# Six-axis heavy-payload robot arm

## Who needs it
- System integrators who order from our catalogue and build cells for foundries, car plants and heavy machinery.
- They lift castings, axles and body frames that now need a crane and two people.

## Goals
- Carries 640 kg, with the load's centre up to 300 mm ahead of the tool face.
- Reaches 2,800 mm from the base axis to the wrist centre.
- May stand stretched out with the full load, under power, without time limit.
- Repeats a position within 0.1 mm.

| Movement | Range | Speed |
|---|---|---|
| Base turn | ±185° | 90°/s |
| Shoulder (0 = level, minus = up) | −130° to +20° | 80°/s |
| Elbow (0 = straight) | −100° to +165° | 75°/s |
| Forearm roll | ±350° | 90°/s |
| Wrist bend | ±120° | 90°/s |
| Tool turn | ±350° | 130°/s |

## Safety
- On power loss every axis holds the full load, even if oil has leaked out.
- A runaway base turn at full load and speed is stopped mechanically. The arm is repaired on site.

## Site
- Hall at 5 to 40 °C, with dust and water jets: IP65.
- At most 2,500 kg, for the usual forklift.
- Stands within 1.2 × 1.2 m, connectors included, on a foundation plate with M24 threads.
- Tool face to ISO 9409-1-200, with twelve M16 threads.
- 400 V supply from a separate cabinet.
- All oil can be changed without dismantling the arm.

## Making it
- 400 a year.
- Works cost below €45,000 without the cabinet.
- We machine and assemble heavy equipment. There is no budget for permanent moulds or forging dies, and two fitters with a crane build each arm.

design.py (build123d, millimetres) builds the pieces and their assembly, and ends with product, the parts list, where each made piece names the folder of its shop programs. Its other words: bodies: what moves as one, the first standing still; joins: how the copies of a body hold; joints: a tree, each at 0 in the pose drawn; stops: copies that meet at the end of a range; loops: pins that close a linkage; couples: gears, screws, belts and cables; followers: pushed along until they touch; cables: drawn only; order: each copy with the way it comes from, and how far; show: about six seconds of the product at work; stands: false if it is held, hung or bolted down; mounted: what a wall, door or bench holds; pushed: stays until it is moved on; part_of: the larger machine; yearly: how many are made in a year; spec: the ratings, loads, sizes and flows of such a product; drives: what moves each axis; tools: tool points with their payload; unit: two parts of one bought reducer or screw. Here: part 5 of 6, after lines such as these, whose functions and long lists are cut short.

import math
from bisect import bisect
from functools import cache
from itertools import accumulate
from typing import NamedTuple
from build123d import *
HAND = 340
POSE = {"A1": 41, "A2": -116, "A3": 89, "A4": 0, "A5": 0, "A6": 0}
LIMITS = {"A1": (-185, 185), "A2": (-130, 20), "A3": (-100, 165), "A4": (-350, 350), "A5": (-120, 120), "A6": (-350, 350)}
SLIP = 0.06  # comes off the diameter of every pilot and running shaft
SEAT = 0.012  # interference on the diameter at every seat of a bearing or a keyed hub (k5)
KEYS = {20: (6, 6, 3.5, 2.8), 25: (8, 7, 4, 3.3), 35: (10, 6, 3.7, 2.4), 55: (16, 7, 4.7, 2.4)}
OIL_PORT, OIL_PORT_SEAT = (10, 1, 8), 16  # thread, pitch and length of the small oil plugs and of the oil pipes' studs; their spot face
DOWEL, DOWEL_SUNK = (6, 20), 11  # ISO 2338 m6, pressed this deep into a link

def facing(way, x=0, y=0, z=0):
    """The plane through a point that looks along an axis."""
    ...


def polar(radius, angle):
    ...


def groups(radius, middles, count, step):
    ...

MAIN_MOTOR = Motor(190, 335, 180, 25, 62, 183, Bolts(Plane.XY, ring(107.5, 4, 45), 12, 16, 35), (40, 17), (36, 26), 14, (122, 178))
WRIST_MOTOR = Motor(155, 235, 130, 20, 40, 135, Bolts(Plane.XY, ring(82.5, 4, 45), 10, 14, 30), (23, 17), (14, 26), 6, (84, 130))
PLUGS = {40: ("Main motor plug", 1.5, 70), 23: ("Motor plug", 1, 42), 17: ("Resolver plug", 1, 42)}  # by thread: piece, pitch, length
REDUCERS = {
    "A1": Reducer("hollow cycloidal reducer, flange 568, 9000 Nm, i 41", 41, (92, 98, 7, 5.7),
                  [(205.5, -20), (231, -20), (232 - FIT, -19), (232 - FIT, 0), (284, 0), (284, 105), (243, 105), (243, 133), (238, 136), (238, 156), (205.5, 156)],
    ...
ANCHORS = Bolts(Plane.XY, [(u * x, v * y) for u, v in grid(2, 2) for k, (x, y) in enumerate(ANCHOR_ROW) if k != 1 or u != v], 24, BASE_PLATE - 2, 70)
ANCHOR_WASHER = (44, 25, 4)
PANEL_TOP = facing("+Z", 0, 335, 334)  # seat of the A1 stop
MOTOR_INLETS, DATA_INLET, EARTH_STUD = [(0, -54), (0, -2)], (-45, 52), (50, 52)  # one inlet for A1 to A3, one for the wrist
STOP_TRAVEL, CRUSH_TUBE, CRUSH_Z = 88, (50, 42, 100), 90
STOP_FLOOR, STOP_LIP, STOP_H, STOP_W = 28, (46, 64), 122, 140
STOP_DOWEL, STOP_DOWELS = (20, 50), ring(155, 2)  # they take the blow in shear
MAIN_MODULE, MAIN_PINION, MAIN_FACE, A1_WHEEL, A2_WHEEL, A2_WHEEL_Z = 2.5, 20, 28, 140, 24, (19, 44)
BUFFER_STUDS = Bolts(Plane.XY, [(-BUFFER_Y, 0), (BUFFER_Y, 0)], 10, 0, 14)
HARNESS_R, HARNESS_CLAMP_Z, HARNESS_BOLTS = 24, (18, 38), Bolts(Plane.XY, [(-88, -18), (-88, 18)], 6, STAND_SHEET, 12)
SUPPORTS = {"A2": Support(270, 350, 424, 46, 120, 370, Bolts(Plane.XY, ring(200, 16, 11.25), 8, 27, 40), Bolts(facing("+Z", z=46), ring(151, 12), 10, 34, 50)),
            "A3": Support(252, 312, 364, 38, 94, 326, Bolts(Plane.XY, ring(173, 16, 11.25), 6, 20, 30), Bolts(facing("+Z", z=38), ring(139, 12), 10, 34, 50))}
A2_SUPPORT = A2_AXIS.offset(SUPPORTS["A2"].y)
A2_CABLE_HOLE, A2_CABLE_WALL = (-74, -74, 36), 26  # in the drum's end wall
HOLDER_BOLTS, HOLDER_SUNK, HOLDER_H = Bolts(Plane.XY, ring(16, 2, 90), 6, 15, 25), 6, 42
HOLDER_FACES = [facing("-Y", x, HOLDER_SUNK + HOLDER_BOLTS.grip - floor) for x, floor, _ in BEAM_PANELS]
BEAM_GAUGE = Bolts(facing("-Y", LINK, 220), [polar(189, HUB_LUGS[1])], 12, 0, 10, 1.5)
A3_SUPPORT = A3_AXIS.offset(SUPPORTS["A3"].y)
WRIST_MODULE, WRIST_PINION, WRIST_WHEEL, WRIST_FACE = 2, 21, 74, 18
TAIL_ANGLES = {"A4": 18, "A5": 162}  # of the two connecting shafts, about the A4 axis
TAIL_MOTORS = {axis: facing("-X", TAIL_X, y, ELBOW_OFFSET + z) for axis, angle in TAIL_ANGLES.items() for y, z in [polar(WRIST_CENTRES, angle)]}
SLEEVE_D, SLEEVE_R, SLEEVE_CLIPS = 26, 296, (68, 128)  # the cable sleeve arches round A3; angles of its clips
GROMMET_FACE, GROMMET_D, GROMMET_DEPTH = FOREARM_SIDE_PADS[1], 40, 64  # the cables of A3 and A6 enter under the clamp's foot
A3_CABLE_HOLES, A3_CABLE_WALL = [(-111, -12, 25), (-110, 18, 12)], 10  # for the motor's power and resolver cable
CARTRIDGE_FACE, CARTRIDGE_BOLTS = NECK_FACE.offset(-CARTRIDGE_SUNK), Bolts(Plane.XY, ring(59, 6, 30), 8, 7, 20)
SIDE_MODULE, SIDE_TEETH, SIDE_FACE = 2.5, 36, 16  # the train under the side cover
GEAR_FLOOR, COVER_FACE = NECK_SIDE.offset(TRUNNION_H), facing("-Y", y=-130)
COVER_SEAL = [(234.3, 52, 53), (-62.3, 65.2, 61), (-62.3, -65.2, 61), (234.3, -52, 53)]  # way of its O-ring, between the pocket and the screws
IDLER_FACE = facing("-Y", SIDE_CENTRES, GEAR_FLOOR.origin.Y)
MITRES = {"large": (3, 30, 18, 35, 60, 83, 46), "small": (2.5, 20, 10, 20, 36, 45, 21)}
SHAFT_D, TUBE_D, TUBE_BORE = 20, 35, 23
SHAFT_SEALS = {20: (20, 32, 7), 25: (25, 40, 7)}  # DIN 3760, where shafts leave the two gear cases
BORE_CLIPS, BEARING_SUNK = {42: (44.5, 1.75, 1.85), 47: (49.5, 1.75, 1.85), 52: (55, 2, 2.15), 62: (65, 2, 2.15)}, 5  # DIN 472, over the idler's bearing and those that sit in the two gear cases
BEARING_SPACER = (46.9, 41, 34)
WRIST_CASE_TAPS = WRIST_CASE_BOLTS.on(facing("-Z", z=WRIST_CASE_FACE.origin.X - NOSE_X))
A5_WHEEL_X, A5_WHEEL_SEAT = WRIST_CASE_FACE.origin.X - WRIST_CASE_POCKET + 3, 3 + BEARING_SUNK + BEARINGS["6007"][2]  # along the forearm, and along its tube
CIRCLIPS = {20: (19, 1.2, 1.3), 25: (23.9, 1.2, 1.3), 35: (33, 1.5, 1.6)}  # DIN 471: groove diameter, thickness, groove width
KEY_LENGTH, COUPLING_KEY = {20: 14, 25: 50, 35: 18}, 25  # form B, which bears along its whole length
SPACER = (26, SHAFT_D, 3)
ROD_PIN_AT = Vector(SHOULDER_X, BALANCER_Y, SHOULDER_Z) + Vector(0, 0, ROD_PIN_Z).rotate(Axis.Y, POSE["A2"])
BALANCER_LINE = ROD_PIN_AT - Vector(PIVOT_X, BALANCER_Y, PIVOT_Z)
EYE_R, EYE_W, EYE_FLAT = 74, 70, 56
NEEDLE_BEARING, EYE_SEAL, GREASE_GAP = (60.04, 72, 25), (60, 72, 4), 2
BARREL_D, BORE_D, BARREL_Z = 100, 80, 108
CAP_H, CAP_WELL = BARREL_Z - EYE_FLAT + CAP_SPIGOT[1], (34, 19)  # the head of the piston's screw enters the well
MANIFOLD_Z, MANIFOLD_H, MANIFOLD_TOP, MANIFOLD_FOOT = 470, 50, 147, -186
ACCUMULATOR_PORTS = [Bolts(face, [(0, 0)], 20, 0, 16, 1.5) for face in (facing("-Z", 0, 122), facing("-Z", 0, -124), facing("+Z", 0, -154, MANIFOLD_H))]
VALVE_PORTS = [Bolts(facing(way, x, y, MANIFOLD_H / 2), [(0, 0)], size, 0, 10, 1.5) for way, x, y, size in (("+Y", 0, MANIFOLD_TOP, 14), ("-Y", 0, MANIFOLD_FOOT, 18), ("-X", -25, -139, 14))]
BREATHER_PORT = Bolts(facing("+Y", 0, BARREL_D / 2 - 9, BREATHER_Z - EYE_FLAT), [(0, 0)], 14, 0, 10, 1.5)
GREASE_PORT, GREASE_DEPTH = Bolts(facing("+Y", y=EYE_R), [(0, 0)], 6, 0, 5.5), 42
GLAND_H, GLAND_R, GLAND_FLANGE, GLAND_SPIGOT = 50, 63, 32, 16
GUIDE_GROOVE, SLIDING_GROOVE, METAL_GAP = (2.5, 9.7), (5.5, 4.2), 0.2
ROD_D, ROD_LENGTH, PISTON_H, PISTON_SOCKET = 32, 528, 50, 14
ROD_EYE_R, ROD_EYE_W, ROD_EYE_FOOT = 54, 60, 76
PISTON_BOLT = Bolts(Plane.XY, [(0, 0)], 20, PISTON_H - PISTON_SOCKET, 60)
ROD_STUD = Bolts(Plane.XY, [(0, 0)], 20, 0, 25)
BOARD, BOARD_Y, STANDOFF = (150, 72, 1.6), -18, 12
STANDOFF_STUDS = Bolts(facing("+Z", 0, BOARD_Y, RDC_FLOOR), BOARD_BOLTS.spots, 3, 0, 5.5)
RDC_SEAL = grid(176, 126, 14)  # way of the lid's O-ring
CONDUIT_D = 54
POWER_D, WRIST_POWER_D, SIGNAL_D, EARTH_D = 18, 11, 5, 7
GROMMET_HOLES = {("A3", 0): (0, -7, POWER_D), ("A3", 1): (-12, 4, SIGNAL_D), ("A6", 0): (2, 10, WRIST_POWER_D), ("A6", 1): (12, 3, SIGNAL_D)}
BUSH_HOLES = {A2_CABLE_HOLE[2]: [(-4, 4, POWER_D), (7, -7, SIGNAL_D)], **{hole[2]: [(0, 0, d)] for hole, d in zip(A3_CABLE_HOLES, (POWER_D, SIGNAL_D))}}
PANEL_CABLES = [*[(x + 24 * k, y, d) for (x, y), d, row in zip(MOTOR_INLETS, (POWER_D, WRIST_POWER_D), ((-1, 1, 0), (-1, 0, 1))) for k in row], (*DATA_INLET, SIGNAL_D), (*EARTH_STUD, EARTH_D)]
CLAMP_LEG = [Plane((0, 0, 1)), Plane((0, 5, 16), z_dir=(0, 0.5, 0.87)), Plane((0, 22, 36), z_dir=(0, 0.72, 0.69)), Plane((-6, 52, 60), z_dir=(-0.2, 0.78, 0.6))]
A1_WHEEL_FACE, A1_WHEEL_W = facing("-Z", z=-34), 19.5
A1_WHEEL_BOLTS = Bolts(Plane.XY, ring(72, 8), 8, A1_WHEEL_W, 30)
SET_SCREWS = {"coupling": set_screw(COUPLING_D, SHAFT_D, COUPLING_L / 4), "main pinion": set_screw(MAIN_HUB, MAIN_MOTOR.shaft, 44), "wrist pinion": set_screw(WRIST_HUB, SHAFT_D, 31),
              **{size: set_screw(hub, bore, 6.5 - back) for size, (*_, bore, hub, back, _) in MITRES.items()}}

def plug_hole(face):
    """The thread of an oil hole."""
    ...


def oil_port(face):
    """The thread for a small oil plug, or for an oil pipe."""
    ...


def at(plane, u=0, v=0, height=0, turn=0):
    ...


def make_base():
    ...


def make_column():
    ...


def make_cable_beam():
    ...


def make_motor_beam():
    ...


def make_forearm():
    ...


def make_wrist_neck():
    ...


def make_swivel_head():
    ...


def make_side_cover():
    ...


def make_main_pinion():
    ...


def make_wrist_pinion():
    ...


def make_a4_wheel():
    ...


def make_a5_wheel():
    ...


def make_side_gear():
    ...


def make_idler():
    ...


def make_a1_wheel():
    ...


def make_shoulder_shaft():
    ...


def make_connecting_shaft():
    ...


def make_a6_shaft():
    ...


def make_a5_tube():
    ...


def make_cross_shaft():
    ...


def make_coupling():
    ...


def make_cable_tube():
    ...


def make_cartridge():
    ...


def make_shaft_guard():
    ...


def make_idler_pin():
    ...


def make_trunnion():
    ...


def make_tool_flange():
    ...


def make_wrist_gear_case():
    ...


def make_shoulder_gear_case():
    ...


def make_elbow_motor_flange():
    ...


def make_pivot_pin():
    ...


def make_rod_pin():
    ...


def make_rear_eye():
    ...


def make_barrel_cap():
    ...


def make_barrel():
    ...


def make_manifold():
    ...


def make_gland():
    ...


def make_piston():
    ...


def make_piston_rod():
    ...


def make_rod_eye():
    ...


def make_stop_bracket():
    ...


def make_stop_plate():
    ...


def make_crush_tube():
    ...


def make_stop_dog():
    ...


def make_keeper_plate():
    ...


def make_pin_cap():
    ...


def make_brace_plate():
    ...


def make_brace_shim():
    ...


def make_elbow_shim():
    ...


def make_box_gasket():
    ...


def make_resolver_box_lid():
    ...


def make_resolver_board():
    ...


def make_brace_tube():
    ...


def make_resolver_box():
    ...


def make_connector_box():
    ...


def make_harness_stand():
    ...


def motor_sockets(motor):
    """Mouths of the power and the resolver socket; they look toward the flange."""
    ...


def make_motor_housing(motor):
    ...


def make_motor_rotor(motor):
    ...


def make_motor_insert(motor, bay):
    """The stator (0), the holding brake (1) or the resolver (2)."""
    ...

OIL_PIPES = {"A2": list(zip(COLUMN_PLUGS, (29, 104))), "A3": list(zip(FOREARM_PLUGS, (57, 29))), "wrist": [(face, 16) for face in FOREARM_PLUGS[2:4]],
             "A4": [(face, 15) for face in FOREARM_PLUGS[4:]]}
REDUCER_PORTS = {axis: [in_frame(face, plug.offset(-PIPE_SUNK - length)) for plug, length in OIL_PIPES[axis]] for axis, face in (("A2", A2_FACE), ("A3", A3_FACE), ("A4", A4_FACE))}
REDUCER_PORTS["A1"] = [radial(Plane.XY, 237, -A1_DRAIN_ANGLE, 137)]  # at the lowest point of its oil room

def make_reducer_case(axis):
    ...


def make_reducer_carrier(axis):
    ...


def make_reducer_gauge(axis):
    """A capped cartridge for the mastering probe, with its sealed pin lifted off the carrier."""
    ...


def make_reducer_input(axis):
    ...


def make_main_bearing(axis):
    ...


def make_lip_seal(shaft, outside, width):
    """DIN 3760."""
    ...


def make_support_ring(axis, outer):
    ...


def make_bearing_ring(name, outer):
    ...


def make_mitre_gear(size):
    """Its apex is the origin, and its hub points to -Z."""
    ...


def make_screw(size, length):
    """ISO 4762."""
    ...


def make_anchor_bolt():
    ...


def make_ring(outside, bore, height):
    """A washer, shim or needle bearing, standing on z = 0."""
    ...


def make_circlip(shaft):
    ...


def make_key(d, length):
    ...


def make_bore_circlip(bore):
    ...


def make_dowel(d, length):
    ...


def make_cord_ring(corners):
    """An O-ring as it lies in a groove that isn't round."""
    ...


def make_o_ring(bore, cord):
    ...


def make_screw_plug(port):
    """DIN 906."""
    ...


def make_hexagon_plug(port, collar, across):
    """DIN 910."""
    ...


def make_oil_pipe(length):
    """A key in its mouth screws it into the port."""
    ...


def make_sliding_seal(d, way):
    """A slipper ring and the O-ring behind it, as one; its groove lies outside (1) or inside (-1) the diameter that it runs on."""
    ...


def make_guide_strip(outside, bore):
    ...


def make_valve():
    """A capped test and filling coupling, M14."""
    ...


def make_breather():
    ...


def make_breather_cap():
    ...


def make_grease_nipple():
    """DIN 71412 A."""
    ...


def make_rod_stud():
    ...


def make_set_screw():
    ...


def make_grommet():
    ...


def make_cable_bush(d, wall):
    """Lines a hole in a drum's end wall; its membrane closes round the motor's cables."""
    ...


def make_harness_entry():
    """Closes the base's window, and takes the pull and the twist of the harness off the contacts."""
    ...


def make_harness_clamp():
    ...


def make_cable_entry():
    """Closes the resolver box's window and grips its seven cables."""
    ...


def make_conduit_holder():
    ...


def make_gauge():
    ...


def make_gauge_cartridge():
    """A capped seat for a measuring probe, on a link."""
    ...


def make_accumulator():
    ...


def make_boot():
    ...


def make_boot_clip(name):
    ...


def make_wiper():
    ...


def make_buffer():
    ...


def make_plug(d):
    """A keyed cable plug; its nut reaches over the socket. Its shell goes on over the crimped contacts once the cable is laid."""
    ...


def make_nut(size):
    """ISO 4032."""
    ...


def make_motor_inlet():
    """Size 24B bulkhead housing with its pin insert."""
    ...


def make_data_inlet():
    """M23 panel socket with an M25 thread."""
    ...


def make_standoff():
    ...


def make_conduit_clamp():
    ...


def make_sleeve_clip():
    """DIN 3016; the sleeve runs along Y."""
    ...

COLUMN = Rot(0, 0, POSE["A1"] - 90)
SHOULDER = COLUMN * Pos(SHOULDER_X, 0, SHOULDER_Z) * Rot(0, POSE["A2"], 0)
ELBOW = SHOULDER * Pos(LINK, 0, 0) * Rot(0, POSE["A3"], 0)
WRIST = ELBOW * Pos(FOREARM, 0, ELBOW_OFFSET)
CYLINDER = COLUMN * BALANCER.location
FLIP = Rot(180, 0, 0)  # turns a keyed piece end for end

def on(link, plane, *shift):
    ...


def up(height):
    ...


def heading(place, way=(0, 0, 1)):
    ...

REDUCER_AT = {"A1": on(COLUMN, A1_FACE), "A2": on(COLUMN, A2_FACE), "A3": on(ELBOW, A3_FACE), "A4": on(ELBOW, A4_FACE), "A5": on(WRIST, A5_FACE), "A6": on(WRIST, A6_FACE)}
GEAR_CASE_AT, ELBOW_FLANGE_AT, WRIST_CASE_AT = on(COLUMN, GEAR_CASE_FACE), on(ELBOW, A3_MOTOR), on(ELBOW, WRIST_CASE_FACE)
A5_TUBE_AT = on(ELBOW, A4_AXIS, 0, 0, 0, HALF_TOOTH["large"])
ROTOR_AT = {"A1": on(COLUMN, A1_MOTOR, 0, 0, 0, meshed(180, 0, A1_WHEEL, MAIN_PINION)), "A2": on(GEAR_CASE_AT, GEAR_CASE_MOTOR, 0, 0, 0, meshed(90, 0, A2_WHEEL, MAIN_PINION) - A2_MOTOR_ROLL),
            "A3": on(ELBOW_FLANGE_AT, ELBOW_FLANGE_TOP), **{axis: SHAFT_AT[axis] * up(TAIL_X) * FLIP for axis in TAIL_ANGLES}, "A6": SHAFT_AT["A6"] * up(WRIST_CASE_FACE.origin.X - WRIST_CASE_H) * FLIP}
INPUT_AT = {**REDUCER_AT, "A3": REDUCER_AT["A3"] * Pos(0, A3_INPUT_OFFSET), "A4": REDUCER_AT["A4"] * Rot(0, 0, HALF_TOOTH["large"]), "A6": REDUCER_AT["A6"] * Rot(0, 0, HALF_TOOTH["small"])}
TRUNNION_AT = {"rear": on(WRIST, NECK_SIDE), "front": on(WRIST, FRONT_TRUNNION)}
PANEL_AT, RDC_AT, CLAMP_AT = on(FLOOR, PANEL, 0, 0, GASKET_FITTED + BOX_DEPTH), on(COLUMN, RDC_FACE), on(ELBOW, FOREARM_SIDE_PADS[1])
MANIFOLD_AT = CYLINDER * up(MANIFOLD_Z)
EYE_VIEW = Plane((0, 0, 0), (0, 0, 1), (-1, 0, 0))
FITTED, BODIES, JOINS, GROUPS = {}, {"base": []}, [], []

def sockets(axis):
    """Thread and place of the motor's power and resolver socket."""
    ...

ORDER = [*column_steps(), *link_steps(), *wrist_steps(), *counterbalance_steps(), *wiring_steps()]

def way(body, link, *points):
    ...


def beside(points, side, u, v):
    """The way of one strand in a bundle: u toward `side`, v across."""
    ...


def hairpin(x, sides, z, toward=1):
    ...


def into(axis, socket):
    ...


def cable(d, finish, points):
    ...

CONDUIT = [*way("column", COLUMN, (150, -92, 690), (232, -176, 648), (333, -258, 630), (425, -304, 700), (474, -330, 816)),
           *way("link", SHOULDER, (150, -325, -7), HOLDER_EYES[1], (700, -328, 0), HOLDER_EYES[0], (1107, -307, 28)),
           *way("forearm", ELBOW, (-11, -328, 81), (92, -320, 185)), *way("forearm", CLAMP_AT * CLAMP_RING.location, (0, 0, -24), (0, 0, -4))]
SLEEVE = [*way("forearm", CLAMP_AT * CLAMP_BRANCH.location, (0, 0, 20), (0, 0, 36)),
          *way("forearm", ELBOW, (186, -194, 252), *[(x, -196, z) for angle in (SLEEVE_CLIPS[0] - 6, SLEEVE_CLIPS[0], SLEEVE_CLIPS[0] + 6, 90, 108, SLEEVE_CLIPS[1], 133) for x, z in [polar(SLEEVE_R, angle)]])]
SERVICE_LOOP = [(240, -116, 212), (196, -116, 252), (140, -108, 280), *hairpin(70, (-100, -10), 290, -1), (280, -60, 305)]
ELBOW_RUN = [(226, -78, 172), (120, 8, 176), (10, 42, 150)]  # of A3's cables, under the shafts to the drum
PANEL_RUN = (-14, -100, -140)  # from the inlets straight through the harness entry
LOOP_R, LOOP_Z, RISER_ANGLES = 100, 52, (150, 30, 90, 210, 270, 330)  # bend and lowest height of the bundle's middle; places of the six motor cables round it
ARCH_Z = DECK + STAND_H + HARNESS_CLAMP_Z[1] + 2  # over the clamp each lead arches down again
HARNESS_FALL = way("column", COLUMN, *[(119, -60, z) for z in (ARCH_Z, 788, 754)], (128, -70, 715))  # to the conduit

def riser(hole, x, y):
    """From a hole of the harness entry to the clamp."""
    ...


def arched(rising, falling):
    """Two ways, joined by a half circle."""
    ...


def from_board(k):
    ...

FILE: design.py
def branches(axis, socket):
    """From the column's room to a motor's power (0) or resolver (1) socket."""
    side = 2 * socket - 1
    if axis == "A1":
        dip = [(-79, -136, ARCH_Z), *[(-79, u - 56, 790 + v) for u, v in groups(80, [270], 5, 45)]]
        return way("column", COLUMN, *[dip, [(-66, 112, 770), (-66, 20, 762)]][socket]) + into(axis, socket)
    if axis == "A2":
        x, _, z = at(at(A2_SUPPORT, *A2_CABLE_HOLE[:2]), *BUSH_HOLES[A2_CABLE_HOLE[2]][socket][:2]).origin
        return way("column", COLUMN, *[[(8, 28, 872), (64, 46, 896), (160, 60, 878), (250, 52, 856)], [(130, 55, 810)]][socket],
                   (x - 80, 45, z - 52), (x - 39, 47, z - 22), (x - 10, 73, z - 4), (x, 106, z), (x, 130, z), (x, 250, z),
                   (x - 24, 350, z), (382 + 2 * side, 450, 908 + 12 * side)) + into(axis, socket)
    k = "3456".index(axis[1])
    u, v = polar(13 + 4 * socket, 90 * k + 45 * socket)
    run = way("column", COLUMN, (80 + u, 0, 730 + v)) if socket else beside(HARNESS_FALL + CONDUIT[:1], heading(COLUMN, (1, 0, 0)), u, v)[:-1]
    run += beside(CONDUIT, heading(COLUMN, (1, 0, 0)), u, v)
    if axis in TAIL_ANGLES:
        u, v = polar(6 + 2 * socket, 180 * k + 90 * socket)
        y = TAIL_MOTORS[axis].origin.Y + 24 * side
        return [*run, *beside(SLEEVE, heading(ELBOW, (0, 1, 0)), u, v),
                *way("forearm", ELBOW, (-256, -202 + u, 127 + v), (-285, min(y - 45, -150), 90 + v), *[(-296, y - 50, 100)] * (y > 0)), *into(axis, socket)]
    u, v, _ = GROMMET_HOLES[axis, socket]
    run += way("forearm", CLAMP_AT, *[plane.origin + Vector(u, v, 0).rotate(Axis.X, -math.degrees(math.asin(plane.z_dir.Y))) for plane in CLAMP_LEG[2::-1]], (u, v, -8), (u, v, 10 - GROMMET_DEPTH))
    if axis == "A6":
        loop, plug = beside(way("forearm", ELBOW, *SERVICE_LOOP), heading(ELBOW), 5 * side, 0), (ELBOW.inverse() * sockets(axis)[socket][1]).position
        return run + loop + way("forearm", ELBOW, *hairpin(420, (-66, plug.Y), plug.Z + 10 * socket)) + into(axis, socket)
    run += beside(way("forearm", ELBOW, *ELBOW_RUN), heading(ELBOW), 13 * socket, 0)
    x, _, z = at(A3_SUPPORT, *A3_CABLE_HOLES[socket][:2]).origin
    return run + way("forearm", ELBOW, (x + 19, 39, z + 67), (x + 15, 39, z + 52), (x + 1, 79, z + 3), (x, 93, z), (x, 130, z), (x, 220, z)) + into(axis, socket)


CABLES = [cable(CONDUIT_D, "#3a3a3c plastic", CONDUIT), cable(SLEEVE_D, "#3a3a3c plastic", SLEEVE)]
for k, axis in enumerate(LIMITS):
    pin = way("base", PANEL_AT, *[(*PANEL_CABLES[k][:2], z) for z in PANEL_RUN])
    rising, branch = riser(PANEL_CABLES[k], *polar(HARNESS_R + (POWER_D - PANEL_CABLES[k][2]) / 2, RISER_ANGLES[k])), branches(axis, 0)
    CABLES += [cable(PANEL_CABLES[k][2], "black rubber", pin + (rising + branch if axis == "A2" else arched(rising, branch))),
               cable(SIGNAL_D, "black rubber", from_board(k) + way("column", COLUMN, (-120 + 8 * k, 140 + 7 * k, 768)) + branches(axis, 1))]
CABLES += [cable(SIGNAL_D, "black rubber", way("base", PANEL_AT, *[(*DATA_INLET, z) for z in PANEL_RUN])
                 + arched(riser(DATA_INLET, 0, 0), way("column", COLUMN, (-50, 108, ARCH_Z), (-56, 118, 794), (-88, 160, 776)) + from_board(6)[::-1])),
           cable(EARTH_D, "#7fb539 plastic", way("base", PANEL_AT, (*EARTH_STUD, -10), *[(*EARTH_STUD, z) for z in PANEL_RUN[1:]]) + arched(riser(EARTH_STUD, 9, 0), HARNESS_FALL) + CONDUIT[:6]
                 + way("link", SHOULDER, *[at(HOLDER_FACES[1], x, 0, -8).origin for x in (-40, -11)])),
           *[cable(EARTH_D, "#7fb539 plastic", way("base", PANEL_AT, (*EARTH_STUD, -10), (*EARTH_STUD, -22), (50, (EARTH_STUD[1] + y) / 2, -22 - abs(EARTH_STUD[1] - y) / 2), (46, y, -22), (46, y, -14)))
             for _, y in MOTOR_INLETS]]


def copies(piece, shape):
    return [place * shape for place in FITTED[piece]]


if __name__ == "__main__":
    assembly = Compound(children=[
        *copies("Base", make_base()),  # Base
        *copies("Column", make_column()),  # Column
        *copies("Cable beam", make_cable_beam()),  # Cable beam
        *copies("Motor beam", make_motor_beam()),  # Motor beam
        *copies("Brace tube", make_brace_tube()),  # Brace tube
        *copies("Brace plate", make_brace_plate()),  # Brace plate
        *copies("Forearm", make_forearm()),  # Forearm
        *copies("Wrist neck", make_wrist_neck()),  # Wrist neck
        *copies("Swivel head", make_swivel_head()),  # Swivel head
        *copies("Side cover", make_side_cover()),  # Side cover
        *copies("Tool flange", make_tool_flange()),  # Tool flange
        *copies("Rear eye", make_rear_eye()),  # Rear eye
        *copies("Barrel cap", make_barrel_cap()),  # Barrel cap
        *copies("Barrel", make_barrel()),  # Barrel
        *copies("Manifold", make_manifold()),  # Manifold
        *copies("Gland", make_gland()),  # Gland
        *copies("Piston rod", make_piston_rod()),  # Piston rod
        *copies("Rod eye", make_rod_eye()),  # Rod eye
        *copies("Pin cap", make_pin_cap()),  # Pin cap
        *copies("Keeper plate", make_keeper_plate()),  # Keeper plate
        *copies("Piston", make_piston()),  # Piston
        *copies("Pivot pin", make_pivot_pin()),  # Pivot pin
        *copies("Rod pin", make_rod_pin()),  # Rod pin
        *copies("Cable tube", make_cable_tube()),  # Cable tube
        *copies("A1 wheel", make_a1_wheel()),  # A1 wheel
        *copies("Main pinion", make_main_pinion()),  # Main pinion
        *copies("Shoulder gear case", make_shoulder_gear_case()),  # Shoulder gear case
        *copies("Shoulder shaft", make_shoulder_shaft()),  # Shoulder shaft
        *copies("Elbow motor flange", make_elbow_motor_flange()),  # Elbow motor flange
        *copies("Coupling", make_coupling()),  # Coupling
        *copies("Connecting shaft", make_connecting_shaft()),  # Connecting shaft
        *copies("Wrist gear case", make_wrist_gear_case()),  # Wrist gear case
        *copies("Wrist pinion", make_wrist_pinion()),  # Wrist pinion
        *copies("A4 wheel", make_a4_wheel()),  # A4 wheel
        *copies("A5 wheel", make_a5_wheel()),  # A5 wheel
        *copies("A5 tube", make_a5_tube()),  # A5 tube
        *copies("A6 shaft", make_a6_shaft()),  # A6 shaft
        *copies("Cartridge", make_cartridge()),  # Cartridge
        *copies("Trunnion", make_trunnion()),  # Trunnion
        *copies("Cross shaft", make_cross_shaft()),  # Cross shaft
        *copies("Side gear", make_side_gear()),  # Side gear
        *copies("Idler", make_idler()),  # Idler
        *copies("Idler pin", make_idler_pin()),  # Idler pin
        *copies("Connector box", make_connector_box()),  # Connector box
        *copies("Resolver box", make_resolver_box()),  # Resolver box
        *copies("Resolver box lid", make_resolver_box_lid()),  # Resolver box lid
        *copies("Resolver board", make_resolver_board()),  # Resolver board
        *copies("Stop bracket", make_stop_bracket()),  # Stop bracket
        *copies("Stop plate", make_stop_plate()),  # Stop plate
        *copies("Crush tube", make_crush_tube()),  # Crush tube
        *copies("Stop dog", make_stop_dog()),  # Stop dog
        *copies("Shaft guard", make_shaft_guard()),  # Shaft guard
        *copies("Brace shim", make_brace_shim()),  # Brace shim
        *copies("Elbow shim", make_elbow_shim()),  # Elbow shim
        *copies("Box gasket", make_box_gasket()),  # Box gasket
        *copies("Harness stand", make_harness_stand()),  # Harness stand
        *copies("Main motor housing", make_motor_housing(MAIN_MOTOR)),  # Main motor housing
        *copies("Main motor rotor", make_motor_rotor(MAIN_MOTOR)),  # Main motor rotor
        *copies("Main motor stator", make_motor_insert(MAIN_MOTOR, 0)),  # Main motor stator
        *copies("Main motor brake", make_motor_insert(MAIN_MOTOR, 1)),  # Main motor brake
        *copies("Main motor resolver", make_motor_insert(MAIN_MOTOR, 2)),  # Main motor resolver
        *copies("Wrist motor housing", make_motor_housing(WRIST_MOTOR)),  # Wrist motor housing
        *copies("Wrist motor rotor", make_motor_rotor(WRIST_MOTOR)),  # Wrist motor rotor
        *copies("Wrist motor stator", make_motor_insert(WRIST_MOTOR, 0)),  # Wrist motor stator
        *copies("Wrist motor brake", make_motor_insert(WRIST_MOTOR, 1)),  # Wrist motor brake
        *copies("Wrist motor resolver", make_motor_insert(WRIST_MOTOR, 2)),  # Wrist motor resolver
        *copies("A1 reducer case", make_reducer_case("A1")),  # A1 reducer case
        *copies("A1 reducer carrier", make_reducer_carrier("A1")),  # A1 reducer carrier
        *copies("A1 reducer input", make_reducer_input("A1")),  # A1 reducer input
        *copies("A1 main bearing", make_main_bearing("A1")),  # A1 main bearing
        *copies("A1 lip seal", make_lip_seal(*REDUCERS["A1"].seal)),  # A1 lip seal
        *copies("A1 reducer gauge", make_reducer_gauge("A1")),  # A1 reducer gauge
        *copies("A2 reducer case", make_reducer_case("A2")),  # A2 reducer case
        *copies("A2 reducer carrier", make_reducer_carrier("A2")),  # A2 reducer carrier
        *copies("A2 reducer input", make_reducer_input("A2")),  # A2 reducer input
        *copies("A2 main bearing", make_main_bearing("A2")),  # A2 main bearing
        *copies("A2 lip seal", make_lip_seal(*REDUCERS["A2"].seal)),  # A2 lip seal
        *copies("A2 reducer gauge", make_reducer_gauge("A2")),  # A2 reducer gauge
        *copies("A3 reducer case", make_reducer_case("A3")),  # A3 reducer case
        *copies("A3 reducer carrier", make_reducer_carrier("A3")),  # A3 reducer carrier
        *copies("A3 reducer input", make_reducer_input("A3")),  # A3 reducer input
        *copies("A3 main bearing", make_main_bearing("A3")),  # A3 main bearing
        *copies("A3 lip seal", make_lip_seal(*REDUCERS["A3"].seal)),  # A3 lip seal
        *copies("A3 reducer gauge", make_reducer_gauge("A3")),  # A3 reducer gauge
        *copies("A4 reducer case", make_reducer_case("A4")),  # A4 reducer case
        *copies("A4 reducer carrier", make_reducer_carrier("A4")),  # A4 reducer carrier
        *copies("A4 reducer input", make_reducer_input("A4")),  # A4 reducer input
        *copies("A4 main bearing", make_main_bearing("A4")),  # A4 main bearing
        *copies("A4 lip seal", make_lip_seal(*REDUCERS["A4"].seal)),  # A4 lip seal
        *copies("A4 reducer gauge", make_reducer_gauge("A4")),  # A4 reducer gauge
        *copies("A5 reducer case", make_reducer_case("A5")),  # A5 reducer case
        *copies("A5 reducer carrier", make_reducer_carrier("A5")),  # A5 reducer carrier
        *copies("A5 reducer input", make_reducer_input("A5")),  # A5 reducer input
        *copies("A5 main bearing", make_main_bearing("A5")),  # A5 main bearing
        *copies("A5 lip seal", make_lip_seal(*REDUCERS["A5"].seal)),  # A5 lip seal
        *copies("A5 reducer gauge", make_reducer_gauge("A5")),  # A5 reducer gauge
        *copies("A6 reducer case", make_reducer_case("A6")),  # A6 reducer case
        *copies("A6 reducer carrier", make_reducer_carrier("A6")),  # A6 reducer carrier
        *copies("A6 reducer input", make_reducer_input("A6")),  # A6 reducer input
        *copies("A6 main bearing", make_main_bearing("A6")),  # A6 main bearing
        *copies("A6 lip seal", make_lip_seal(*REDUCERS["A6"].seal)),  # A6 lip seal
        *copies("A2 support outer ring", make_support_ring("A2", outer=True)),  # A2 support outer ring
        *copies("A2 support inner ring", make_support_ring("A2", outer=False)),  # A2 support inner ring
        *copies("A3 support outer ring", make_support_ring("A3", outer=True)),  # A3 support outer ring
        *copies("A3 support inner ring", make_support_ring("A3", outer=False)),  # A3 support inner ring
        *copies("Bearing 6004 outer ring", make_bearing_ring("6004", outer=True)),  # Bearing 6004 outer ring
        *copies("Bearing 6004 inner ring", make_bearing_ring("6004", outer=False)),  # Bearing 6004 inner ring
        *copies("Bearing NJ204 outer ring", make_bearing_ring("NJ204", outer=True)),  # Bearing NJ204 outer ring
        *copies("Bearing NJ204 inner ring", make_bearing_ring("NJ204", outer=False)),  # Bearing NJ204 inner ring
        *copies("Bearing NUP2205 outer ring", make_bearing_ring("NUP2205", outer=True)),  # Bearing NUP2205 outer ring
        *copies("Bearing NUP2205 inner ring", make_bearing_ring("NUP2205", outer=False)),  # Bearing NUP2205 inner ring
        *copies("Bearing 6007 outer ring", make_bearing_ring("6007", outer=True)),  # Bearing 6007 outer ring
        *copies("Bearing 6007 inner ring", make_bearing_ring("6007", outer=False)),  # Bearing 6007 inner ring
        *copies("Bearing 61818 outer ring", make_bearing_ring("61818", outer=True)),  # Bearing 61818 outer ring
        *copies("Bearing 61818 inner ring", make_bearing_ring("61818", outer=False)),  # Bearing 61818 inner ring
        *copies("Large mitre gear", make_mitre_gear("large")),  # Large mitre gear
        *copies("Small mitre gear", make_mitre_gear("small")),  # Small mitre gear
        *copies("Key 6x6x14", make_key(20, KEY_LENGTH[20])),  # Key 6x6x14
        *copies("Key 6x6x25", make_key(20, COUPLING_KEY)),  # Key 6x6x25
        *copies("Key 8x7x50", make_key(25, KEY_LENGTH[25])),  # Key 8x7x50
        *copies("Key 10x6x18", make_key(35, KEY_LENGTH[35])),  # Key 10x6x18
        *copies("Lip seal", make_lip_seal(90, 110, 12)),  # Lip seal
        *copies("Shaft seal 20", make_lip_seal(*SHAFT_SEALS[20])),  # Shaft seal 20
        *copies("Shaft seal 25", make_lip_seal(*SHAFT_SEALS[25])),  # Shaft seal 25
        *copies("Eye seal", make_lip_seal(*EYE_SEAL)),  # Eye seal
        *copies("Needle bearing", make_ring(NEEDLE_BEARING[1] + SEAT, NEEDLE_BEARING[0], NEEDLE_BEARING[2])),  # Needle bearing
        *copies("Dowel", make_dowel(DOWEL[0] + SEAT, DOWEL[1])),  # Dowel
        *copies("Stop dowel", make_dowel(STOP_DOWEL[0] + SEAT, STOP_DOWEL[1])),  # Stop dowel
        *copies("Shim 20", make_ring(*SPACER[:2], 1)),  # Shim 20
        *copies("Shim 35", make_ring(45, TUBE_D, 1)),  # Shim 35
        *copies("Long spacer 20", make_ring(*SPACER[:2], SPACER[2] + BEARING_SUNK)),  # Long spacer 20
        *copies("Spacer 20", make_ring(*SPACER)),  # Spacer 20
        *copies("Bearing spacer", make_ring(*BEARING_SPACER)),  # Bearing spacer
        *copies("Circlip 20", make_circlip(SHAFT_D)),  # Circlip 20
        *copies("Circlip 25", make_circlip(25)),  # Circlip 25
        *copies("Circlip 35", make_circlip(TUBE_D)),  # Circlip 35
        *copies("Bore circlip 42", make_bore_circlip(42)),  # Bore circlip 42
        *copies("Bore circlip 47", make_bore_circlip(47)),  # Bore circlip 47
        *copies("Bore circlip 52", make_bore_circlip(52)),  # Bore circlip 52
        *copies("Bore circlip 62", make_bore_circlip(62)),  # Bore circlip 62
        *copies("O-ring 82x2", make_o_ring(82, 2)),  # O-ring 82x2
        *copies("O-ring 31x3", make_o_ring(31, 3)),  # O-ring 31x3
        *copies("O-ring 135x2", make_o_ring(135, 2)),  # O-ring 135x2
        *copies("O-ring 150x2", make_o_ring(150, 2)),  # O-ring 150x2
        *copies("O-ring 183x2", make_o_ring(183, 2)),  # O-ring 183x2
        *copies("O-ring 245x2", make_o_ring(245, 2)),  # O-ring 245x2
        *copies("O-ring 211x3", make_o_ring(211, 3)),  # O-ring 211x3
        *copies("O-ring 255x3", make_o_ring(255, 3)),  # O-ring 255x3
        *copies("O-ring 459x3", make_o_ring(459, 3)),  # O-ring 459x3
        *copies("Cover seal", make_cord_ring(COVER_SEAL)),  # Cover seal
        *copies("Lid seal", make_cord_ring(RDC_SEAL)),  # Lid seal
        *copies("Bore seal", make_sliding_seal(BORE_D, -1)),  # Bore seal
        *copies("Gland seal", make_o_ring(77, 3)),  # Gland seal
        *copies("Rod seal", make_sliding_seal(ROD_D, 1)),  # Rod seal
        *copies("Piston guide", make_guide_strip(BORE_D - SLIP, BORE_D - 2 * GUIDE_GROOVE[0])),  # Piston guide
        *copies("Rod guide", make_guide_strip(ROD_D + 2 * GUIDE_GROOVE[0], ROD_D + SLIP / 2)),  # Rod guide
        *copies("Boot", make_boot()),  # Boot
        *copies("Boot clip", make_boot_clip("Boot clip")),  # Boot clip
        *copies("Rod clip", make_boot_clip("Rod clip")),  # Rod clip
        *copies("Rod wiper", make_wiper()),  # Rod wiper
        *copies("Accumulator", make_accumulator()),  # Accumulator
        *copies("Relief valve", make_valve()),  # Relief valve
        *copies("Filling valve", make_valve()),  # Filling valve
        *copies("Breather", make_breather()),  # Breather
        *copies("Breather cap", make_breather_cap()),  # Breather cap
        *copies("Pressure gauge", make_gauge()),  # Pressure gauge
        *copies("Grease nipple", make_grease_nipple()),  # Grease nipple
        *copies("Gauge cartridge", make_gauge_cartridge()),  # Gauge cartridge
        *copies("Oil plug", make_screw_plug(plug_hole(Plane.XY))),  # Oil plug
        *copies("Small oil plug", make_screw_plug(oil_port(Plane.XY))),  # Small oil plug
        *copies("Drain plug", make_hexagon_plug(plug_hole(Plane.XY), 21, 17)),  # Drain plug
        *copies("Bleed plug", make_hexagon_plug(oil_port(Plane.XY), 14, 10)),  # Bleed plug
        *copies("Oil pipe 15", make_oil_pipe(15)),  # Oil pipe 15
        *copies("Oil pipe 16", make_oil_pipe(16)),  # Oil pipe 16
        *copies("Oil pipe 29", make_oil_pipe(29)),  # Oil pipe 29
        *copies("Oil pipe 57", make_oil_pipe(57)),  # Oil pipe 57
        *copies("Oil pipe 104", make_oil_pipe(104)),  # Oil pipe 104
        *copies("Buffer", make_buffer()),  # Buffer
        *copies("Main motor plug", make_plug(40)),  # Main motor plug
        *copies("Motor plug", make_plug(23)),  # Motor plug
        *copies("Resolver plug", make_plug(17)),  # Resolver plug
        *copies("Motor inlet", make_motor_inlet()),  # Motor inlet
        *copies("Data inlet", make_data_inlet()),  # Data inlet
        *copies("Lock nut", make_nut(25)),  # Lock nut
        *copies("Standoff", make_standoff()),  # Standoff
        *copies("Conduit clamp", make_conduit_clamp()),  # Conduit clamp
        *copies("Sleeve clip", make_sleeve_clip()),  # Sleeve clip
        *copies("Grommet", make_grommet()),  # Grommet
        *copies("Cable bush 36", make_cable_bush(A2_CABLE_HOLE[2], A2_CABLE_WALL)),  # Cable bush 36
        *copies("Cable bush 25", make_cable_bush(A3_CABLE_HOLES[0][2], A3_CABLE_WALL)),  # Cable bush 25
        *copies("Cable bush 12", make_cable_bush(A3_CABLE_HOLES[1][2], A3_CABLE_WALL)),  # Cable bush 12
        *copies("Cable entry", make_cable_entry()),  # Cable entry
        *copies("Harness entry", make_harness_entry()),  # Harness entry
        *copies("Harness clamp", make_harness_clamp()),  # Harness clamp
        *copies("Conduit holder", make_conduit_holder()),  # Conduit holder
        *copies("Earth stud", make_screw(8, 25)),  # Earth stud
        *copies("Earth nut", make_nut(8)),  # Earth nut
        *copies("Nut M4", make_nut(4)),  # Nut M4
        *copies("Nut M6", make_nut(6)),  # Nut M6
        *copies("Set screw", make_set_screw()),  # Set screw
        *copies("Rod stud", make_rod_stud()),  # Rod stud
        *copies("Anchor bolt", make_anchor_bolt()),  # Anchor bolt
        *copies("Anchor washer", make_ring(*ANCHOR_WASHER)),  # Anchor washer
        *copies("Screw M4x10", make_screw(4, 10)),  # Screw M4x10
        *copies("Screw M6x25", make_screw(6, 25)),  # Screw M6x25
        *copies("Screw M6x30", make_screw(6, 30)),  # Screw M6x30
        *copies("Screw M8x25", make_screw(8, 25)),  # Screw M8x25
        *copies("Screw M8x40", make_screw(8, 40)),  # Screw M8x40
        *copies("Screw M10x30", make_screw(10, 30)),  # Screw M10x30
        *copies("Screw M10x50", make_screw(10, 50)),  # Screw M10x50
        *copies("Screw M10x60", make_screw(10, 60)),  # Screw M10x60
        *copies("Screw M10x90", make_screw(10, 90)),  # Screw M10x90
        *copies("Screw M12x30", make_screw(12, 30)),  # Screw M12x30
        *copies("Screw M12x35", make_screw(12, 35)),  # Screw M12x35

        *copies("Screw M12x45", make_screw(12, 45)),  # Screw M12x45
        *copies("Screw M12x55", make_screw(12, 55)),  # Screw M12x55
        *copies("Screw M12x100", make_screw(12, 100)),  # Screw M12x100
        *copies("Screw M16x50", make_screw(16, 50)),  # Screw M16x50
        *copies("Screw M16x60", make_screw(16, 60)),  # Screw M16x60
        *copies("Screw M16x130", make_screw(16, 130)),  # Screw M16x130
        *copies("Screw M6x55", make_screw(6, 55)),  # Screw M6x55
        *copies("Bright screw M8x25", make_screw(8, 25)),  # Bright screw M8x25
        *copies("Screw M8x30", make_screw(8, 30)),  # Screw M8x30
        *copies("Screw M10x45", make_screw(10, 45)),  # Screw M10x45
        *copies("Screw M20x60", make_screw(20, 60)),  # Screw M20x60
        *copies("Screw M20x70", make_screw(20, 70)),  # Screw M20x70
        *copies("Screw M3x6", make_screw(3, 6)),  # Screw M3x6
        *copies("Screw M4x12", make_screw(4, 12)),  # Screw M4x12
        *copies("Screw M6x16", make_screw(6, 16)),  # Screw M6x16
        *copies("Screw M8x16", make_screw(8, 16)),  # Screw M8x16
        *copies("Screw M8x20", make_screw(8, 20)),  # Screw M8x20
        *copies("Black screw M16x35", make_screw(16, 35)),  # Black screw M16x35
        *copies("Black screw M16x70", make_screw(16, 70)),  # Black screw M16x70
        *copies("Black screw M6x12", make_screw(6, 12)),  # Black screw M6x12
        *copies("Black screw M10x35", make_screw(10, 35)),  # Black screw M10x35
        *copies("Bright screw M6x12", make_screw(6, 12)),  # Bright screw M6x12
        *copies("Bright screw M8x20", make_screw(8, 20)),  # Bright screw M8x20
    ])

# ================================================================ product

ORANGE, BLACK, GREY = "#f26a1b paint", "#17171a paint", "#3a3a3c paint"
IRON, GEAR_STEEL, TEMPERED, MILD, ALUMINIUM = "ductile iron", "case-hardening steel 16MnCr5", "alloy steel 42CrMo4", "structural steel S355", "aluminium 6061-T6"
CAST_ALUMINIUM = "aluminium A356"


def plug_thread(d, mouth=Plane.XY, male=False):
    return {"male": male, "d": d, "pitch": PLUGS[d][1], "from": mouth.origin, "to": mouth.offset(-9 - male).origin}


def tapped_threads(*joints):
    return [{"male": False, "d": b.size, "pitch": b.pitch, "from": top.position, "to": end.position} for b in joints for top, end in zip(b.places(), b.places(-b.thread))]


def stud_thread(d, pitch, length):
    return [{"male": True, "d": d, "pitch": pitch, "from": [0, 0, 0], "to": [0, 0, -length]}]


def screwed_in(port):
    return stud_thread(port.size, port.pitch, port.length)


def made(material, finish, *names):
    return {name: {"folder": name.lower().replace(" ", "_"), "material": material, "finish": finish} for name in names}


def bought(name, grams, finish="steel", material="steel", **more):
    return {"bought": name, "grams": grams, "finish": finish, "material": material, **more}


def cap_screws(kind, finish, sizes):
    return {f"{kind} {size}": {"bought": f"ISO4762 {size}", "finish": finish} for size in sizes.split()}


def reducer_pieces(axis):
    unit = REDUCERS[axis]
    case, carrier, shaft, race = (1000 * kg for kg in unit.kg)
    return {f"{axis} reducer case": bought(unit.name, case, ORANGE, threads=tapped_threads(*[WRIST_CASE_TAPS] * (axis == "A4"), *map(oil_port, REDUCER_PORTS.get(axis, [])))),
            **({f"{axis} reducer gauge": bought(unit.name, 70, ORANGE)} if unit.gauge else {}),
            f"{axis} reducer carrier": bought(unit.name, carrier, ORANGE, threads=tapped_threads(unit.output_bolts)),
            f"{axis} reducer input": bought(unit.name, shaft, threads=tapped_threads(*[A1_WHEEL_BOLTS.on(A1_WHEEL_FACE)] * (axis == "A1"))),
            f"{axis} main bearing": bought(unit.name, race), f"{axis} lip seal": bought(unit.name, 60, "black rubber", "rubber FKM")}


def motor_pieces(size, unit, name, grams):
    parts = (("housing", GREY, ALUMINIUM), ("rotor", "steel", "steel"), ("stator", "copper", "copper"), ("brake", "steel", "steel"), ("resolver", "steel", "steel"))
    pieces = {f"{size} motor {part}": bought(name, mass, finish, material) for (part, finish, material), mass in zip(parts, grams)}
    pieces[f"{size} motor housing"]["threads"] = [plug_thread(d, mouth, male=True) for d, mouth in zip(unit.plugs, motor_sockets(unit))]
    return pieces


PIECES = {
    **made(IRON, BLACK, "Base"),
    **made(IRON, ORANGE, "Column", "Cable beam", "Motor beam", "Forearm", "Wrist neck", "Swivel head"),
    **made(CAST_ALUMINIUM, ORANGE, "Side cover"),
    **made(GEAR_STEEL, "steel", "Main pinion", "Shoulder shaft", "Wrist pinion", "A4 wheel", "A5 wheel", "Side gear", "Idler", "Pivot pin", "Rod pin"),
    **made(TEMPERED, "steel", "A1 wheel", "Connecting shaft", "A6 shaft", "A5 tube", "Cross shaft", "Idler pin", "Trunnion"),
    **made(TEMPERED, "blackened steel", "Tool flange"),
    **made("steel C45", "steel", "Coupling", "Cartridge"),
    **made(IRON, "steel", "Piston"),
    **made(TEMPERED, "chrome", "Piston rod"),
    # The barrel's two seams and the rear eye's are TIG-rooted, filled flush and tested by ultrasound to ISO 5817 B; the weldment is proof-tested at 1.5 times the top pressure.
    **made(MILD, GREY, "Rear eye", "Barrel cap", "Barrel", "Manifold"),
    **made(IRON, GREY, "Gland"),
    **made(MILD, GREY, "Rod eye", "Pin cap", "Keeper plate", "Brace tube", "Brace plate"),
    **made(MILD, "steel", "Cable tube"),
    **made(CAST_ALUMINIUM, "aluminium", "Wrist gear case"),
    **made(IRON, GREY, "Shoulder gear case"),
    **made(CAST_ALUMINIUM, ORANGE, "Resolver box"),
    **made("steel DC01", ORANGE, "Resolver box lid"),
    **made("steel DC01", BLACK, "Connector box"),
    **made("FR4", "green plastic", "Resolver board"),
    **made(MILD, ORANGE, "Elbow motor flange"),
    **made(IRON, BLACK, "Stop bracket"),
    **made(MILD, BLACK, "Stop plate", "Crush tube"),
    **made(TEMPERED, "blackened steel", "Stop dog"),
    **made(ALUMINIUM, "aluminium", "Shaft guard"),
    **made("stainless steel 304", "steel", "Brace shim", "Elbow shim"),
    **made("rubber EPDM", "black rubber", "Box gasket"),
    **made("mild steel S235", "zinc steel", "Harness stand"),
    **motor_pieces("Main", MAIN_MOTOR, "AC servomotor 400 V 48 Nm 36 A, peak 100 Nm 75 A, 5000 rpm, with 24 V 90 Nm holding brake, resolver, thermistor and oil-tight shaft", (8500, 11500, 16700, 4000, 200)),
    **motor_pieces("Wrist", WRIST_MOTOR, "AC servomotor 400 V 22 Nm 14 A, peak 47 Nm 30 A, 4200 rpm, with 24 V 32 Nm holding brake, resolver, thermistor and oil-tight shaft", (6200, 4800, 6700, 1500, 180)),
    **{name: piece for axis in REDUCERS for name, piece in reducer_pieces(axis).items()},
    **{f"{axis} support {half} ring": bought(f"sealed cross roller bearing {s.bore} x {s.outside} x {s.width}", grams, ORANGE, threads=tapped_threads(*[s.inner_bolts] * (half == "inner")))
       for (axis, s), masses in zip(SUPPORTS.items(), ((11500, 12500), (5200, 6900))) for half, grams in zip(("outer", "inner"), masses)},
    **{f"Bearing 6004 {half} ring": {"bought": "BEARING 6004"} for half in ("inner", "outer")},
    **{f"Bearing {size} {half} ring": bought(f"cylindrical roller bearing {size} E, {rating} kN", grams) for size, rating, grams in (("NUP2205", 39, 85), ("NJ204", 28.5, 55)) for half in ("inner", "outer")},
    **{f"Bearing {size} {half} ring": bought(f"ball bearing {size}-2RS", grams) for size, grams in (("6007", 65), ("61818", 130)) for half in ("inner", "outer")},
    **{f"{size.title()} mitre gear": bought(f"hardened mitre gear, module {gear[0]}, {gear[1]} teeth, bored to order: {gear[3]} with keyway and set screw", grams,
                                           threads=tapped_threads(SET_SCREWS[size])) for (size, gear), grams in zip(MITRES.items(), (710, 170))},
    **{f"Key {KEYS[d][0]}x{KEYS[d][1]}x{length}": bought(f"parallel key DIN 6885 B {KEYS[d][0]} x {KEYS[d][1]} x {length}, C45+QT", length * KEYS[d][0] * KEYS[d][1] / 140) for d, length in [*KEY_LENGTH.items(), (SHAFT_D, COUPLING_KEY)]},
    "Lip seal": bought("lip seal DIN 3760 A 90 x 110 x 12", 50, "black rubber", "rubber FKM"),
    **{f"Shaft seal {d}": bought(f"lip seal DIN 3760 A {d} x {outside} x {width}", d / 3, "black rubber", "rubber FKM") for d, outside, width in SHAFT_SEALS.values()},
    "Eye seal": bought("lip seal 60 x 72 x 4", 8, "black rubber", "rubber NBR"),
    "Bearing spacer": bought("spacer ring 41 x 47 x 34", 108),
    "Needle bearing": bought("needle bearing NK 60/25", 185),
    "Dowel": {"bought": "ISO2338 6x20"}, "Stop dowel": bought("hardened dowel pin ISO 8734 20 m6 x 50", 122),
    # the shims are picked to set the mitre gears' backlash
    "Shim 20": bought("shim ring 20 x 26 x 1", 2), "Shim 35": bought("shim DIN 988 35 x 45 x 1", 4),
    "Spacer 20": bought("spacer ring 20 x 26 x 3", 5), "Long spacer 20": bought("spacer ring 20 x 26 x 8", 14),
    **{f"Circlip {d}": bought(f"circlip DIN 471 {d} x {clip[1]}", d / 10, "blackened steel", "spring steel") for d, clip in CIRCLIPS.items()},
    **{f"Bore circlip {d}": bought(f"circlip DIN 472 {d} x {clip[1]}", d / 7, "blackened steel", "spring steel") for d, clip in BORE_CLIPS.items()},
    **{name: {"bought": name.replace("O-ring", "ORING"), "material": "rubber NBR"} for name in FITTED if name.startswith("O-ring")},
    "Cover seal": bought("O-ring 230 x 2", 3, "black rubber", "rubber NBR"), "Lid seal": bought("O-ring 183 x 2", 2, "black rubber", "rubber NBR"),
    "Gland seal": {"bought": "ORING 77x3", "material": "rubber NBR"},
    "Bore seal": bought("piston seal ISO 7425-1 80 x 69 x 4.2, polyurethane slipper with energiser, 400 bar", 5, "black rubber", "TPU"),
    "Rod seal": bought("rod seal ISO 7425-2 32 x 43 x 4.2, polyurethane slipper with energiser, 400 bar", 3, "black rubber", "TPU"),
    **{name: bought(f"split guide ring ISO 10766 9.7 x 2.5, bronze-filled, for {d}", d / 5, "#6b5a3e plastic", "PTFE") for name, d in (("Piston guide", BORE_D), ("Rod guide", ROD_D))},
    "Rod wiper": bought("rod wiper ISO 6195 A 32 x 40 x 5, polyurethane", 3, "black rubber", "TPU"),
    "Boot clip": bought("hose clip 120-140 x 9", 20, "zinc steel", flexible=True), "Rod clip": bought("hose clip 25-40 x 9", 6, "zinc steel", flexible=True),
    "Boot": bought("rod bellows 126 / 32, ten folds, 90 to 500 long", 260, "black rubber", "rubber NBR"),
    "Accumulator": bought("hydraulic diaphragm accumulator 1.4 l, 350 bar, nitrogen at 137 bar", 7000, GREY, threads=screwed_in(ACCUMULATOR_PORTS[0])),
    "Relief valve": bought("reseating pressure relief valve M14 x 1.5, 350 bar", 80, "zinc steel", threads=screwed_in(BREATHER_PORT)),
    "Filling valve": bought("filling coupling M14 x 1.5 with cap, 630 bar", 70, "#f2c811 plastic", threads=screwed_in(BREATHER_PORT)),
    "Breather": bought("breather filter M14 x 1.5 with cap", 60, "zinc steel", threads=screwed_in(BREATHER_PORT)),
    "Breather cap": bought("breather filter M14 x 1.5 with cap", 2, "#f2c811 plastic", "PP"),
    "Bleed plug": bought("screw plug DIN 910 M10 x 1 with bonded seal, 400 bar", 12, GREY, threads=stud_thread(*OIL_PORT)),
    "Pressure gauge": bought("pressure gauge 40, 400 bar, M18 x 1.5", 110, GREY, threads=screwed_in(VALVE_PORTS[1])),
    "Grease nipple": bought("grease nipple DIN 71412 A M6", 3, "zinc steel", threads=screwed_in(GREASE_PORT)),
    "Gauge cartridge": bought("mastering gauge cartridge M12 x 1.5", 60, ORANGE, threads=screwed_in(BEAM_GAUGE)),
    # Every reducer and gear stage runs in oil, and has a filler and a drain. Flange sealant closes the joints of the oil rooms that have no O-ring, and the pipes in their holes.
    "Oil plug": bought("screw plug DIN 906 M16 x 1.5", 14, ORANGE, threads=screwed_in(plug_hole(Plane.XY))),
    "Small oil plug": bought("screw plug DIN 906 M10 x 1", 4, ORANGE, threads=stud_thread(*OIL_PORT)),
    "Drain plug": bought("magnetic screw plug DIN 910 M16 x 1.5", 35, ORANGE, threads=screwed_in(plug_hole(Plane.XY))),
    **{f"Oil pipe {length}": bought(f"extension nipple M10 x 1, {length} long", length, "zinc steel", threads=stud_thread(*OIL_PORT)) for pipes in OIL_PIPES.values() for _, length in pipes},
    "Buffer": bought("polyurethane stop buffer 50 x 44 with M10 stud", 120, "#d9d5d6 plastic", "TPU", threads=screwed_in(BUFFER_STUDS)),
    "Main motor plug": bought("keyed M40 cable plug, 630 V 75 A", 320, "nickel", "zinc", threads=[plug_thread(40)]),
    "Motor plug": bought("keyed M23 cable plug, 630 V 30 A", 90, "nickel", "zinc", threads=[plug_thread(23)]),
    "Resolver plug": bought("keyed M17 signal plug, 8 poles", 45, "nickel", "zinc", threads=[plug_thread(17)]),
    "Motor inlet": bought("heavy-duty connector size 24B, modules for three motors and their brakes, 690 V 80 A", 420, "aluminium", "aluminium A380"),
    "Data inlet": bought("M23 panel socket, 17 poles", 70, "nickel", "zinc", threads=stud_thread(25, 1.5, 14)),
    "Lock nut": bought("lock nut M25 x 1.5", 14, "nickel", "brass", threads=[{"male": False, "d": 25, "pitch": 1.5, "from": [0, 0, 0], "to": [0, 0, 5]}]),
    "Standoff": bought("hexagon standoff M3 x 12, male and female", 2.5, "brass", "brass",
                       threads=[*screwed_in(STANDOFF_STUDS), {"male": False, "d": 3, "pitch": 0.5, "from": [0, 0, STANDOFF], "to": [0, 0, STANDOFF - 7]}]),
    "Conduit clamp": bought("split conduit elbow NW 48 with flange foot and branch NW 23", 300, "#3a3a3c plastic", "PA6-GF30"),
    "Sleeve clip": bought("pipe clip DIN 3016 26 x 16", 25, "zinc steel"),
    "Conduit holder": bought("split conduit holder NW 48, 2 x M6", 90, "aluminium", ALUMINIUM, threads=tapped_threads(HOLDER_BOLTS)),
    "Grommet": bought("slit membrane grommet 40, for four cables", 8, "black rubber", "rubber NBR"),
    **{f"Cable bush {d}": bought(f"slit membrane grommet {d}", d / 4, "black rubber", "rubber NBR") for d in BUSH_HOLES},
    "Cable entry": bought("slit multiple grommet, 7 x 6", 35, "black rubber", "rubber NBR"),
    "Harness entry": bought("slit multiple grommet 170 x 150 with strain relief, for eight cables", 420, "black rubber", "rubber NBR"),
    "Harness clamp": bought("split cable clamp 60 with foot", 110, "#3a3a3c plastic", "PA6-GF30"),
    "Earth stud": {"bought": "ISO4762 M8x25"}, "Earth nut": {"bought": "ISO4032 M8"}, "Nut M4": {"bought": "ISO4032 M4"}, "Nut M6": {"bought": "ISO4032 M6"},
    "Set screw": {"bought": "ISO4026 M6x6"}, "Rod stud": bought("stud DIN 976 M20 x 50, grade 10.9", 105, threads=stud_thread(ROD_STUD.size, ROD_STUD.pitch, 2 * ROD_STUD.length)),
    "Anchor bolt": bought("foundation bolt M24, grade 8.8", 250, "zinc steel", threads=stud_thread(ANCHORS.size, ANCHORS.pitch, ANCHORS.grip + ANCHOR_WASHER[2]), hosted=True),
    "Anchor washer": {"bought": "ISO7089 M24", "finish": "zinc steel"},
    # cap screws are of class 12.9 where they are painted or black; all screws, the set screws and the stud go in with thread locker
    **cap_screws("Screw", ORANGE, "M4x10 M6x25 M6x30 M8x25 M8x40 M10x30 M10x50 M10x60 M10x90 M12x30 M12x35 M12x45 M12x55 M16x50 M16x60 M16x130"),
    **cap_screws("Screw", "blackened steel", "M6x55 M8x20 M8x30 M10x45 M12x100 M20x60 M20x70"),
    **cap_screws("Screw", "zinc steel", "M3x6 M4x12 M6x16 M8x16"),
    **cap_screws("Black screw", "blackened steel", "M6x12 M10x35 M16x35 M16x70"),
    **cap_screws("Bright screw", "zinc steel", "M6x12 M8x20 M8x25"),
}


def hinge(name, on_body, moves, place, **more):
    return {"name": name, "type": "hinge", "on": on_body, "moves": moves, "at": place.position, "axis": heading(place), **more}


def main_axis(name, on_body, moves, link, way):
    return hinge(name, on_body, moves, on(link, facing(way)), range=[limit - POSE[name] for limit in LIMITS[name]])


def spindle(body, on_body, place):
    return hinge(body, on_body, body, place)


def gears(follows, drive, ratio, *between):
    return {"follows": follows, "drive": drive, "ratio": -ratio, "between": between}


def drive(axis, size, copy, rated, peak, speed, **more):
    return {"joint": axis, "by": [f"{size} motor stator-{copy}", f"{size} motor rotor-{copy}"], "rated": rated, "peak": peak, "speed": speed, "brake": True, **more}


SHOW = [(60, 75, -5, 0, 47, 0, 1.5), (60, 35, -15, 0, 97, 90, 1), (-130, 30, -20, 180, -30, -90, 2.4), (-130, 60, -5, 180, -62, -180, 1), (0, 0, 0, 0, 0, 0, 2.1)]
PISTON_Z = BALANCER_LINE.length - ROD_EYE_FOOT - ROD_LENGTH + PISTON_H - PISTON_BOLT.grip
STROKE = [EYE_FLAT + CAP_H - CAP_WELL[1] + PISTON_BOLT.size + PISTON_H - PISTON_Z, MANIFOLD_Z + MANIFOLD_H - GLAND_SPIGOT - PISTON_Z]

product = {
    "name": "Six-axis heavy-payload industrial robot, 640 kg at 2,800 mm",
    "yearly": 400,
    "pieces": PIECES,
    "bodies": BODIES,
    "joins": JOINS,
    "joints": [
        main_axis("A1", "base", "column", REDUCER_AT["A1"], "-Z"), main_axis("A2", "column", "link", SHOULDER, "+Y"), main_axis("A3", "link", "forearm", ELBOW, "+Y"),
        main_axis("A4", "forearm", "neck", REDUCER_AT["A4"], "+Z"), main_axis("A5", "neck", "head", WRIST, "+Y"), main_axis("A6", "head", "flange", REDUCER_AT["A6"], "+Z"),
        spindle("A1 input", "column", REDUCER_AT["A1"] * FLIP), spindle("A1 rotor", "column", ROTOR_AT["A1"]),
        spindle("A2 input", "column", GEAR_CASE_AT), spindle("A2 rotor", "column", ROTOR_AT["A2"]), spindle("A3 rotor", "forearm", ROTOR_AT["A3"]),
        spindle("A4 input", "forearm", REDUCER_AT["A4"]), *[spindle(f"{axis} rotor", "forearm", ROTOR_AT[axis] * FLIP) for axis in TAIL_ANGLES],
        # the A6 rotor runs in its motor on the forearm, and the front end of its shaft in the A5 tube's mitre gear
        spindle("A5 wheel", "forearm", A5_TUBE_AT * up(A5_WHEEL_X)), spindle("A6 rotor", "neck", ROTOR_AT["A6"] * FLIP), spindle("rear side gear", "head", on(WRIST, GEAR_FLOOR) * FLIP),
        spindle("A5 tube", "neck", on(WRIST, CARTRIDGE_FACE) * FLIP), spindle("A5 input", "neck", REDUCER_AT["A5"] * FLIP),
        spindle("rear cross shaft", "neck", TRUNNION_AT["rear"] * FLIP), spindle("idler", "head", on(WRIST, IDLER_FACE) * FLIP),
        spindle("front cross shaft", "head", TRUNNION_AT["front"] * FLIP), spindle("A6 input", "head", INPUT_AT["A6"] * FLIP),
        hinge("cylinder", "column", "cylinder", on(CYLINDER, EYE_VIEW), range=[-5, 20]),
        {"name": "rod", "type": "slide", "on": "cylinder", "moves": "rod", "at": MANIFOLD_AT.position, "axis": heading(CYLINDER), "range": STROKE},
        {"name": "trailing stop", "type": "slide", "on": "base", "moves": "stop dog", "at": PANEL_TOP.offset((STOP_FLOOR + STOP_LIP[0]) / 2).origin, "axis": [1, 0, 0], "range": [-STOP_TRAVEL, STOP_TRAVEL]}],
    "followers": [{"joint": "trailing stop", "between": ["Stop dog-1", "A1 reducer case-1"], "pushed": True}],
    # The six axes stop at the controller's limits. Past these, A1 meets its trailing stop, A2 its buffers, and A3 the forearm's lugs at -104 and +170.
    # A2's front buffers touch at +24, and the horns meet the chin's nose at +33; the piston would reach the gland at +35.
    "stops": [{"joint": "rod", "at": STROKE[0], "between": ["Screw M20x60-1", "Barrel cap-1"]}, {"joint": "rod", "at": STROKE[1], "between": ["Piston-1", "Gland-1"]},
              *[{"joint": "trailing stop", "at": side * STOP_TRAVEL, "between": ["Stop dog-1", f"Crush tube-{k}"]} for k, side in ((1, -1), (2, 1))]],
    "loops": [{"between": ["rod", "link"], "at": (COLUMN * Pos(ROD_PIN_AT)).position, "axis": heading(COLUMN, (0, 1, 0))},
              {"between": ["A5 wheel", "A5 tube"], "at": (A5_TUBE_AT * Pos(TUBE_D / 2, 0, A5_WHEEL_X + WRIST_FACE / 2)).position, "axis": heading(A5_TUBE_AT)},
              {"between": ["rear side gear", "rear cross shaft"], "at": on(WRIST, GEAR_FLOOR, SHAFT_D / 2, 0, SPACER[2] + SIDE_FACE / 2).position, "axis": heading(TRUNNION_AT["rear"])}],
    "couples": [
        *[{"follows": "A3 rotor" if axis == "A3" else f"{axis} input", "drive": axis, "ratio": unit.ratio, "unit": True,
           "between": [f"{axis} reducer input-1", f"{axis} reducer {'case' if axis == 'A5' else 'carrier'}-1"]} for axis, unit in REDUCERS.items()],
        gears("A1 rotor", "A1 input", A1_WHEEL / MAIN_PINION, "Main pinion-1", "A1 wheel-1"),
        gears("A2 rotor", "A2 input", A2_WHEEL / MAIN_PINION, "Main pinion-2", "Shoulder shaft-1"),
        gears("A4 rotor", "A4 input", WRIST_WHEEL / WRIST_PINION, "Wrist pinion-1", "A4 wheel-1"),
        gears("A5 tube", "A5 input", 1, "Large mitre gear-1", "Large mitre gear-2"),
        gears("A5 rotor", "A5 wheel", WRIST_WHEEL / WRIST_PINION, "Wrist pinion-2", "A5 wheel-1"),
        gears("front cross shaft", "A6 input", 1, "Small mitre gear-3", "Small mitre gear-4"),
        gears("idler", "front cross shaft", 1, "Idler-1", "Side gear-2"),
        gears("rear side gear", "idler", 1, "Side gear-1", "Idler-1"),
        gears("A6 rotor", "rear cross shaft", 1, "Small mitre gear-1", "Small mitre gear-2")],
    # Rated: the motor's torque times the ratio, less the gears' losses (15.5%, in the wrist 20%), and no more than the reducer bears.
    # 640 kg, 300 ahead of the flange, asks at most 4,170 Nm of A4 and A5, 13,100 of A3, and 30,600 of A2, of which the counterbalance leaves 13,800.
    # A2's brake holds 33,400 Nm: the whole load, should the counterbalance lose its oil.
    # The A6 motor turns with A5 as well as with A4
    "drives": [drive("A1", "Main", 1, 9000, 22000, 90), drive("A2", "Main", 2, 15000, 30000, 80), drive("A3", "Main", 3, 13500, 24000, 75),
               drive("A4", "Wrist", 2, 4800, 10000, 90), drive("A5", "Wrist", 3, 4800, 10000, 90, **{"with": "A4"}), drive("A6", "Wrist", 1, 2500, 6200, 130, **{"with": "A4"})],
    "tools": [{"on": "Tool flange-1", "at": (WRIST * Pos(HAND, 0, 0)).position, "payload_kg": 640}],
